**Left-hand face-grooving tool holder, indexable, 1 inch shank**

**Who needs it and why**
- Lathe shops that cut seal and retaining grooves into the end faces of flanges and hubs.
- Our range has holders for smaller and larger first grooves. This one fills the gap between them.

**What it must do**
- Cut a first groove of 60 to 70 mm outside diameter, 5 mm wide and 16 mm deep, without rubbing on either wall.
- Left hand: seen from the shank's end with the edge up, the work's axis lies to the left.
- Work in steel at feeds up to 0.1 mm/rev, sometimes across bolt holes, and widen grooves afterwards.
- Keep hold of the insert on withdrawal, with up to 200 N of drag.
- Allow an insert change with one ordinary workshop key and no part taken off.
- Survive being tightened with no insert in place.

**What it must fit**
- Tool posts and turrets for 1 inch square shanks: 25.4 mm, +0/-0.1, with at least 90 mm of plain shank.
- Preset tool data: 152.4 mm from the shank's rear end to the cutting edge, within 0.5. The edge is level with the shank's top, within 0.1.
- Neighbouring turret stations: nothing higher than 42 mm above the shank's base.
- Our double-ended carbide insert, sold separately: 5 mm wide and 25 mm long, with ends relieved 7°. It has 120° V grooves along top and bottom, 4.24 mm between their roots. The edge lies 4.17 mm above the lower root.

**Environment**
- Flood coolant from the machine's own nozzles, hot chips, and months on a damp shelf.

**Business**
- 1,500 a year.
- Factory cost under €50, list price about €130.
- We are a medium-sized toolholder maker with turning, milling, grinding and spark erosion. Regular suppliers do forging, casting, sintering, heat treatment, coatings and standard hardware.

The designer's answer:

**What the cut asks for**

At 0.1 mm/rev the chip is 5 × 0.1 mm. I size for 0.12 to allow for a worn edge. With about 2,500 N/mm² for steel, the main force is 5 × 0.12 × 2,500 = 1,500 N downward. I take about half of that, 700 N, as feed force along the shank, and 300 N sideways when a groove is being widened. All of it acts on a tool that has to follow its own edge into a 5 mm slot.

**A blade that fits inside a ring**

The first question is whether a flat blade will do, since it would be the cheapest to mill. In the smallest groove the outer wall has a radius of 30 mm, and it curves in under the edge. A flat blade 3 mm thick, with 0.3 mm clearance on each side, meets that limit 9 mm below the edge. The insert's seat is already 4.4 mm down, so under 5 mm of steel would be left to carry 1,500 N. That is too little.

The blade therefore becomes part of a ring. The smallest groove fixes the convex flank: 30 - 0.3 = R 29.7. The largest has an inner wall of 30 mm radius and fixes the concave flank: R 30.3. The blade is 4.4 mm thick at the edge's height, which leaves 0.3 mm on each side of the insert. Because it follows the curve, it can reach down to about 6.5 mm above the base. That puts some 14.5 mm of steel under the insert, behind the slanted nose.

Behind the groove's depth the blade must thicken quickly. Both flanks sweep out with R 8 into a buttress in front of the head. The sweep starts 16.4 mm behind the edge, so the full clearance holds over the 16 mm asked for. I rate the tool to 17.78 mm (0.7 inch). There the sweep has used 0.12 mm, and 0.18 mm of clearance remains.

**Holding the insert from above**

The clamp has to follow the insert into the groove too, so it has the same 4.4 mm to live in. I consider three ways.

- **A separate clamp finger under a screw.** Its tip would be about 21 mm from the screw. A twist of 0.8° would use up the 0.3 mm clearance, so it needs a guide as well as being a second hard piece to mill.
- **A sprung slot with no screw.** It is cheap, but the grip depends on the slot alone and fades as the slot wears. It also needs a special lever to open it.
- **A jaw in one piece with the body, pulled down by a screw.** It cannot swing about the screw, nothing comes off, and it needs one hex key. I choose this.

The jaw is freed by a slit that ends in a 5.5 mm cross hole. The 2.25 mm web above the hole, as wide as the shank, is the hinge. An M5 screw stands 10 mm in front of the hole's centre, and the jaw grips 30.5 mm in front of it. At 5 N·m the screw pulls 5 / (0.2 × 0.005) = 5,000 N. The insert could then get 5,000 × 10 / 30.5 = 1,640 N, and I count on 1,500 N after the hinge's share. With friction of 0.12 on the V flanks, this resists 2 × 1,500 / cos 30° × 0.12 = 415 N of pull.

The empty seat sets the slit's width. With no insert to stop the jaw, the screw puts 5,000 × 10 = 50 N·m on the web. Its section modulus is 25.4 × 2.25² / 6 = 21.4 mm³, so the stress would be 2,300 MPa and the hinge would fold. The slit must shut first. At 0.3 mm it shuts after 0.3 / 16 rad, about 1.1°. I estimate a hinge peak of 860 MPa there, against a yield of about 1,250 MPa.

**The seat**

A V ridge on the blade and another under the jaw fit the insert's grooves. Each has 30° flanks and a 0.8 mm land, so only the flanks touch. The free gap between the lands is 4.8 mm, which leaves 0.1 mm of play over the insert. Lead-ins of 17° help it in.

The jaw's ridge falls 1° toward its nose. Closing the play tilts it only about 0.2° further the same way, so contact stays at the nose, 11.4 mm behind the edge. The lower ridge carries the insert to within 1.7 mm of the edge. The cut tries to tip the insert over that end with 1,500 × 1.7 = 2.6 N·m, and the clamp holds it down with 1,500 × 9.7 = 14.6 N·m.

The rear stop is 1.5 mm high and sloped 7° to match the insert's end. The feed force loads it to no more than 700 / (1.5 × 4.4) = 106 MPa. Above it the pocket goes 0.3 mm further back than the unused edge, so that edge never touches steel.

**Hard bar, no dies, no grinding**

The cost aim decides the process. Even a €10,000 forging die would add almost €7 to each holder in the first year, and every working face would still need milling. Milling soft steel and hardening it afterwards risks warping the blade and slit, which means grinding.

I use wear steel supplied at 450 HB and mill it to size from flat bar. No quench follows. The price is slower cutting with carbide tools, and inside corners that keep a cutter's radius.

The ring flanks are cylinders along the shank, open at the front, so the body can stand on end while both are milled from one zero. A 16 mm ball mill leaves the R 8 sweep. The seat is milled while the jaw is still solid, and its ridges run out in ramps. Wire erosion then cuts the slit through the full width. Tumbling breaks the edges, and electroless nickel guards against rust. The thread is masked, and the body is baked after plating to drive out hydrogen.

The far corner of the head is cut off and the front slants back, which gives chips and coolant more room toward the work's axis.

**The one bought part**

The screw is an ISO 4762 M5 × 16, class 12.9. It passes freely through the jaw in a 5.5 mm hole and finds thread only below the slit; a threaded jaw could not be drawn down. It reaches 9.9 mm into the thread, about twice its diameter. The counterbore is 3.5 mm deep, so the head stands 1.5 mm proud.

**Assembly**

Clean the seat, slit and thread. Grease the screw and run it in until it touches. Slide a gauge insert to the stop, tighten to 5 N·m, and measure edge height and length. Slacken, check that the jaw springs back, remove the gauge, oil and pack.

**Check against the brief**

- **Shank:** 104 mm plain is met, against 90 mm. The 25.4 mm square is drawn at its upper limit, so it must be milled under size to leave room for the nickel. The tolerance is to be measured.
- **Length and edge height:** 152.4 mm and 25.4 mm by design. Both are to be measured with the gauge insert.
- **Height:** met. The screw's head is highest, at 36.5 mm of the 42 mm allowed.
- **Groove, 60 to 70 mm outside diameter and 16 mm deep:** met in the drawing, with 0.3 mm clearance at both ends of the range. As made I expect 0.16 mm or more, and the blade's bending in the cut takes part of that, so freedom from rubbing isn't shown. The bending under main and side load together must be worked out, at 17.78 mm deep too, and then tested.
- **Hand:** met. The blade curves toward an axis on the left.
- **Insert change:** met. One 4 mm hex key, and the screw stays in.
- **Withdrawal drag of 200 N:** about 415 N by calculation, to be tested.
- **Tightening on an empty seat:** to be tested, on the 860 MPa estimate.
- **Cutting loads:** to be tested. I estimate a blade peak of 640 MPa at 1,500 N. In interrupted cuts that uses 0.8 to 1.0 of the fatigue allowance, depending on the endurance limit assumed. Side load while a groove is widened adds to it, which at the upper figure goes past the allowance. Before release the combined stress must be worked out with the steel's own endurance limit, and the blade strengthened if it is over.
- **Coolant and storage:** the body is nickel plated, but its thread is bare and the screw is only blackened. Rust resistance is to be tested, and so is the plating's wear under hot chips.
- **Cost:** not costed, so the €50 limit is still open. Milling at 450 HB, wire erosion and plating must be priced for 1,500 a year. Bar stock, one made piece, one standard screw and no grinding all serve it.

The blade is the weak spot that stays open. At 1,500 N the nose may move about 0.09 mm down and as much sideways, and side load adds to that. If this uses up the clearance, the blade needs a deeper heel. Others I accept. At 0.2 mm/rev, twice the feed asked for, the blade's life in interrupted cuts is finite. With the screw greased, as at assembly, the jaw may reach about 910 MPa. And because blade and seat belong to the body, a crushed ridge or bent blade scraps the whole holder.

design.py (build123d, millimetres) builds the pieces and their assembly, and ends with product, the parts list, where each made piece names the folder of its shop programs. Its other words: bodies: what moves as one, the first standing still; joints: a tree, each at 0 in the pose drawn; holds_by: the pair that keeps a setting, or hand, or load; stops: copies that meet at the end of a range; followers: pushed along until they touch; order: each copy with the way it comes from, and how far; show: about six seconds of the product at work; stands: false if it is held, hung or bolted down; mounted: what a wall, door or bench holds; comes_out: pulls right out; part_of: the larger machine; limbs: a latch, tab or flap that bends as part of its piece; yearly: how many are made in a year; spec: the ratings, loads, sizes and flows of such a product.

FILE: design.py
"""Left-hand holder for face grooving: a one-piece body with a spring jaw, and its clamp screw."""
from math import cos, degrees, radians, tan

from build123d import *


# Body: X from the rear end, Y from the blade's side, Z from the base
SHANK = 25.4  # 1 inch square lathe shank; the cutting edge lies level with its top
LENGTH = 151.5
BREAK = 0.5  # chamfer on outer edges
ROOT_R = 0.5  # at the foot of the steps

# Head
HINGE_X, HINGE_TOP, HINGE_CHAMFER = 104.5, 31.5, 1.5  # lower step
HEAD_X, HEAD_TOP, HEAD_CHAMFER = 111.5, 35, 0.8  # upper step
FRONT_X, FRONT_Y, FRONT_ANGLE = 126.5, 9.5, 15  # the front falls back beyond FRONT_Y
CORNER_X, CORNER_ANGLE, CORNER_R = 114.5, 34, 6  # the far corner is cut off
BEVEL = 3  # along the far top edge

# Blade and jaw are part of a ring about the axis of the work, which lies toward the far side.
# They are rated for the 5 mm insert only, and follow it 17.78 deep.
GROOVE_ID, GROOVE_OD = 50, 70  # the first groove lies between these diameters
BLADE = 4.4  # thickness at the height of the edge
HEEL_Y, HEEL_R = 8, 0.8  # the ring is trimmed to a rounded heel
SWEEP_X, SWEEP_R = 128, 8  # behind the groove's depth both flanks sweep out into a buttress
BUTTRESS_Y, BUTTRESS_R = 8.5, 6.5  # its side, which blends into the head's front
LEDGE_Z, LEDGE_R = 19, 1.5  # its top, below the insert
JAW_ROOT_R = 2.2
NOSE_ANGLE = 25
SLOPE_X, SLOPE_ANGLE, JAW_X = 129, 30, 142
TIP_CHAMFER = 1.2  # on the outer corners of jaw and nose

# Seat for the maker's own double-ended insert 5 x 25, sold separately; no public standard covers it. Its 120 degree
# V grooves are 4.24 apart at their roots, so it slides in with 0.1 of play; its edge lies 4.17 above the lower root.
INSERT_W, INSERT_L, INSERT_ANGLE, EDGE_X = 5, 25, 7, 152.4
SEAT_Z, JAW_Z = 21, 25.8  # crests of the ridges; the unused edge passes under the jaw
RIDGE_ANGLE, LAND = 30, 0.8
GRIP_X, GRIP_ANGLE, LEAD_ANGLE = 141, 1, 17  # the jaw's ridge falls toward its nose, grips there and ends in a lead-in
SEAT_X = 150.7  # the blade's ridge ends in a like lead-in
STOP_LOW, STOP_HIGH, ROOM_X = 22.3, 23.8, 127.1  # above the stop the unused edge has room
RIDGE_X, RAMP_X, RAMP_R = 131, 134, 4  # the ridges run out in ramps
FLOOR_Z, FLOOR_R, CEILING_Z = 19.7, 1.6, 27.4  # behind them the pocket goes no deeper than their feet

# The slit ends in a cross hole; the web above that is the jaw's hinge.
# The slit stays open on an insert; on an empty seat it shuts before the hinge can take a set.
SLIT, SLIT_Z = 0.3, 25.55
HOLE_X, HOLE_Z, HOLE_D, HOLE_CHAMFER = 110.5, 26.5, 5.5, 0.3
MOUTH_X, MOUTH_Z = 115, 27.5  # the slit flares into the hole and leaves no thin lip

# Clamp screw ISO 4762 M5 x 16, class 12.9, tightened to 5 N m
SCREW_X, SCREW_Y = 120.5, 9.5
SCREW_D, PITCH, SCREW_L = 5, 0.8, 16
SCREW_HEAD_D, SCREW_HEAD_H, SOCKET, SOCKET_DEPTH = 8.5, 5, 4, 2.75
COUNTERBORE_D, COUNTERBORE_DEPTH = 9.5, 3.5
CLEAR_D, THREAD_DEPTH, DRILL_DEPTH = 5.5, 23, 25.5  # the thread goes four pitches past the screw's tip


def rise(run, angle):
    return run * tan(radians(angle))


def stop_at(z):
    """The place at height z where the insert's rear flank bears."""
    return EDGE_X - INSERT_L + rise(SHANK - z, INSERT_ANGLE), z


SIDE_CLEARANCE = (INSERT_W - BLADE) / 2
CONVEX_R = GROOVE_ID / 2 + INSERT_W - SIDE_CLEARANCE  # clears the outer wall of the smallest groove
CONCAVE_R = GROOVE_OD / 2 - INSERT_W + SIDE_CLEARANCE  # clears the inner wall of the largest
FOOT_X = LENGTH - rise(SEAT_Z, NOSE_ANGLE)
JAW_TOP = HEAD_TOP - rise(JAW_X - SLOPE_X, SLOPE_ANGLE)
SCREW_Z = HEAD_TOP - COUNTERBORE_DEPTH
SLIT_LOW, SLIT_HIGH = SLIT_Z - SLIT / 2, SLIT_Z + SLIT / 2
CORNER = Axis((CORNER_X, SHANK, 0), (1, -rise(1, CORNER_ANGLE), 0)).intersect(
    Axis((FRONT_X, FRONT_Y, 0), (-rise(1, FRONT_ANGLE), 1, 0)))

# Outlines seen from the side, as (X, Z) or (X, Z, corner radius)
REAR = [(BREAK, 0), (0, BREAK), (0, SHANK - BREAK), (BREAK, SHANK)]
STEPS = [(HINGE_X, SHANK, ROOT_R), (HINGE_X, HINGE_TOP - HINGE_CHAMFER), (HINGE_X + HINGE_CHAMFER, HINGE_TOP),
         (HEAD_X, HINGE_TOP, ROOT_R), (HEAD_X, HEAD_TOP - HEAD_CHAMFER), (HEAD_X + HEAD_CHAMFER, HEAD_TOP)]
JAW = [(SLOPE_X, HEAD_TOP), (JAW_X, JAW_TOP), (JAW_X, SEAT_Z)]
NOSE = [(LENGTH, SEAT_Z), (FOOT_X, 0)]
JAW_CREST = [(JAW_X, JAW_Z + rise(JAW_X - GRIP_X, LEAD_ANGLE)), (GRIP_X, JAW_Z), (RIDGE_X, JAW_Z + rise(GRIP_X - RIDGE_X, GRIP_ANGLE))]
SEAT_CREST = [(SEAT_X, SEAT_Z), (EDGE_X, SEAT_Z - rise(EDGE_X - SEAT_X, LEAD_ANGLE))]
CEILING = [(RAMP_X, JAW_Z + rise(GRIP_X - RAMP_X, GRIP_ANGLE)), (RIDGE_X, CEILING_Z, RAMP_R)]
SLIT_OUTLINE = [(FRONT_X, SLIT_HIGH), (MOUTH_X, SLIT_HIGH), (HOLE_X, MOUTH_Z), (HOLE_X, SLIT_LOW), (ROOM_X, SLIT_LOW),
                (ROOM_X, STOP_HIGH), stop_at(STOP_HIGH)]
FLOOR = [stop_at(STOP_LOW), (FRONT_X, FLOOR_Z, FLOOR_R), (RIDGE_X, FLOOR_Z, RAMP_R), (RAMP_X, SEAT_Z)]

# The head's front seen from above, as (X, Y) or (X, Y, corner radius)
LOWER_FRONT = [(CORNER_X, SHANK), (CORNER.X, CORNER.Y, CORNER_R),
               (FRONT_X + rise(FRONT_Y - BUTTRESS_Y, FRONT_ANGLE), BUTTRESS_Y, BUTTRESS_R), (EDGE_X, BUTTRESS_Y)]
UPPER_FRONT = [(CORNER.X, CORNER.Y), (FRONT_X, FRONT_Y), (FRONT_X, BLADE, JAW_ROOT_R), (EDGE_X, BLADE)]


def outline(corners):
    """A polygon, rounded at the corners that have a radius."""
    with BuildSketch() as sketch:
        Polygon(*[corner[:2] for corner in corners], align=None)
        for u, v, radius in (corner for corner in corners if len(corner) == 3):
            fillet(sketch.vertices().sort_by_distance((u, v))[0], radius)
    return sketch.sketch


def ring():
    """The section in (Y, Z) that stays clear of both walls of the groove."""
    with BuildSketch() as sketch:
        with Locations((CONVEX_R, SHANK)):
            Circle(CONVEX_R)
        with Locations((BLADE + CONCAVE_R, SHANK)):
            Circle(CONCAVE_R, mode=Mode.SUBTRACT)
        split(bisect_by=Plane.YZ.offset(HEEL_Y), keep=Keep.BOTTOM)
        fillet(sketch.vertices().group_by(Axis.X)[-1], HEEL_R)
    return sketch.sketch


def ridge(crest, way):
    """A V ridge in (Y, Z), run on past both flanks of the blade; its feet lie that way from the crest."""
    foot = crest + way * rise((BLADE - LAND) / 2 + BREAK, RIDGE_ANGLE)
    return [(-BREAK, foot), ((BLADE - LAND) / 2, crest), ((BLADE + LAND) / 2, crest), (BLADE + BREAK, foot)]


def make_body():
    with BuildPart() as body:
        with BuildSketch(Plane.XZ):
            add(outline(REAR + STEPS + JAW + NOSE))
        extrude(amount=SHANK, dir=(0, 1, 0))
        chamfer(body.faces().filter_by(Axis.Y).edges(), BREAK)

        # Cut-off corner and slanted front, which runs into the buttress
        with BuildSketch():
            add(outline([*LOWER_FRONT, (EDGE_X, SHANK)]))
        extrude(amount=HEAD_TOP, dir=(0, 0, 1), mode=Mode.SUBTRACT)

        # Both flanks of the ring, its heel and the sweep at its root
        with BuildPart(mode=Mode.SUBTRACT) as waste:
            with BuildSketch(Plane.YZ.offset(SWEEP_X)):
                Circle(3 * SHANK)
                add(ring(), mode=Mode.SUBTRACT)
            extrude(amount=EDGE_X - SWEEP_X)
            fillet(waste.faces().sort_by(Axis.X)[0].inner_wires().edges(), SWEEP_R)

        # Above the buttress the front goes on to the jaw
        with BuildPart(mode=Mode.SUBTRACT) as waste:
            with BuildSketch(Plane.XY.offset(LEDGE_Z)):
                add(outline([*UPPER_FRONT, (EDGE_X, CORNER.Y)]))
            extrude(amount=HEAD_TOP, dir=(0, 0, 1))
            foot = waste.faces().sort_by(Axis.Z)[0].edges()
            fillet(foot.filter_by_position(Axis.X, 0, LENGTH).filter_by_position(Axis.Y, 0, CORNER.Y - 1), LEDGE_R)

        # Bevel along the far top edge, chamfers along the head's front and on the tips of jaw and nose
        with BuildSketch(Plane.YZ.offset(HINGE_X)):
            Polygon((SHANK, HEAD_TOP - BEVEL), (SHANK, HEAD_TOP), (SHANK - BEVEL, HEAD_TOP), align=None)
        extrude(amount=FRONT_X - HINGE_X, mode=Mode.SUBTRACT)
        top = body.faces().sort_by(Axis.Z)[-1].edges()
        chamfer(top.filter_by_position(Axis.X, SCREW_X, EDGE_X).filter_by_position(Axis.Y, BLADE / 2 + BREAK, SHANK), BREAK)
        with BuildSketch(Plane.XY.offset(JAW_Z)):
            Polygon((JAW_X - TIP_CHAMFER, 0), (JAW_X, 0), (JAW_X, TIP_CHAMFER), align=None)
        extrude(amount=HEAD_TOP - JAW_Z, mode=Mode.SUBTRACT)
        with BuildSketch(Plane.XY.offset(SEAT_Z)):
            Polygon((LENGTH - TIP_CHAMFER / cos(radians(NOSE_ANGLE)), 0), (LENGTH, 0), (LENGTH, TIP_CHAMFER), align=None)
        extrude(amount=SEAT_Z, dir=(FOOT_X - LENGTH, 0, -SEAT_Z), mode=Mode.SUBTRACT)

        # Seat between two V ridges
        for x, low, high in sorted([(x, SEAT_Z, z) for x, z in JAW_CREST] + [(x, z, JAW_TOP) for x, z in SEAT_CREST]):
            with BuildSketch(Plane.YZ.offset(x)):
                Polygon(*ridge(low, -1), *reversed(ridge(high, 1)), align=None)
        loft(ruled=True, mode=Mode.SUBTRACT)

        # Screw hole: clear through the jaw, M5 below the slit
        with Locations((SCREW_X, SCREW_Y, HEAD_TOP)):
            CounterBoreHole(CLEAR_D / 2, COUNTERBORE_D / 2, COUNTERBORE_DEPTH, HEAD_TOP - SLIT_Z)
            Hole(SCREW_D / 2, THREAD_DEPTH)
            Hole((SCREW_D - PITCH) / 2, DRILL_DEPTH)

        # Cross hole, countersunk at both ends
        with Locations(Plane.XZ * Pos(HOLE_X, HOLE_Z)):
            Hole(HOLE_D / 2)
        chamfer(body.edges(Select.LAST).filter_by(GeomType.CIRCLE), HOLE_CHAMFER)

        # Slit, and the pocket with the stop
        with BuildSketch(Plane.XZ):
            add(outline(CEILING + SLIT_OUTLINE + FLOOR))
        extrude(amount=SHANK, dir=(0, 1, 0), mode=Mode.SUBTRACT)
    return body.part


def make_clamp_screw():
    with BuildPart() as screw:
        Cylinder(SCREW_HEAD_D / 2, SCREW_HEAD_H, align=(Align.CENTER, Align.CENTER, Align.MIN))
        Cylinder(SCREW_D / 2, SCREW_L, align=(Align.CENTER, Align.CENTER, Align.MAX))
        rims = screw.edges().filter_by(GeomType.CIRCLE).sort_by(Axis.Z)
        chamfer([rims[0], rims[-1]], BREAK)
        with BuildSketch(Plane.XY.offset(SCREW_HEAD_H)):
            RegularPolygon(SOCKET / 2, 6, major_radius=False)
        extrude(amount=-SOCKET_DEPTH, mode=Mode.SUBTRACT)
    return screw.part


ON_SIDE = Rot(90, 0, 0)

if __name__ == "__main__":
    assembly = Compound(children=[
        ON_SIDE * make_body(),  # Body-1
        ON_SIDE * Pos(SCREW_X, SCREW_Y, SCREW_Z) * make_clamp_screw(),  # Clamp screw-1
    ])

PIVOT_Z = (HOLE_Z + HOLE_D / 2 + HINGE_TOP) / 2
JAW_TURN = SLIT / (FRONT_X - HOLE_X)
TIGHT = round(360 * JAW_TURN * (SCREW_X - HOLE_X) / PITCH)
SLACK = -720

product = {
    "name": "Indexable face-grooving holder, left hand",
    "yearly": 1500,
    "pieces": {
        "Body": {"folder": "body", "material": "wear steel 450 HB", "finish": "nickel"},
        "Clamp screw": {"bought": "ISO4762 M5x16 12.9", "finish": "blackened steel"},
    },
    "bodies": {"holder": ["Body-1"], "screw": ["Clamp screw-1"]},
    "joints": [{"name": "clamp", "type": "screw", "on": "holder", "moves": "screw", "at": [SCREW_X, -SCREW_Z, SCREW_Y],
                "axis": [0, 1, 0], "pitch": PITCH, "range": [-360 * SCREW_L / PITCH, TIGHT], "comes_out": True,
                "holds_by": ["Clamp screw-1", "Body-1"]}],
    "limbs": [{"name": "jaw", "of": "Body-1", "box": [[HOLE_X, -1, SLIT_Z], [EDGE_X, SHANK + 1, HEAD_TOP + 1]],
               "at": [HOLE_X, -PIVOT_Z, 0], "axis": [0, 0, 1], "range": [0, degrees(JAW_TURN)]}],
    "followers": [{"joint": "jaw", "between": ["jaw", "Clamp screw-1"], "toward": -1}],
    "stops": [{"joint": "jaw", "at": degrees(JAW_TURN), "between": ["jaw", "Body-1"]}],
    "order": [{"put": ["Body-1"]}, {"put": ["Clamp screw-1"], "from": [0, -1, 0], "travel": 30}],
    "show": [{"move": {"clamp": SLACK}, "seconds": 2}, {"move": {"clamp": 0}, "seconds": 2},
             {"move": {"clamp": TIGHT}, "seconds": 1}, {"move": {"clamp": 0}, "seconds": 1}],
    "stands": False,
    "mounted": ["Body-1"],
    "part_of": "lathe",
    "spec": {
        "size": [LENGTH, None, SHANK],
        "grams": 670,
        "mates": [["Body-1", "square shank 25.4"], ["Body-1", "grooving insert 5 x 25"]],
        "work": [{"drive": "clamp", "by": "hand", "out": "jaw", "travel": degrees(JAW_TURN)}],
        "loads": [{"on": "Body-1", "newtons": 1500, "way": [0, 1, 0], "at": [LENGTH, -SEAT_Z, BLADE / 2]},
                  {"on": "Body-1", "newtons": 300, "way": [0, 0, -1], "at": [LENGTH, -SEAT_Z, BLADE / 2]},
                  {"on": "Body-1", "newtons": 700, "way": [-1, 0, 0], "at": [stop_at(STOP_HIGH)[0], -STOP_HIGH, BLADE / 2]},
                  {"joint": "clamp", "newton_metres": 5}],
    },
}
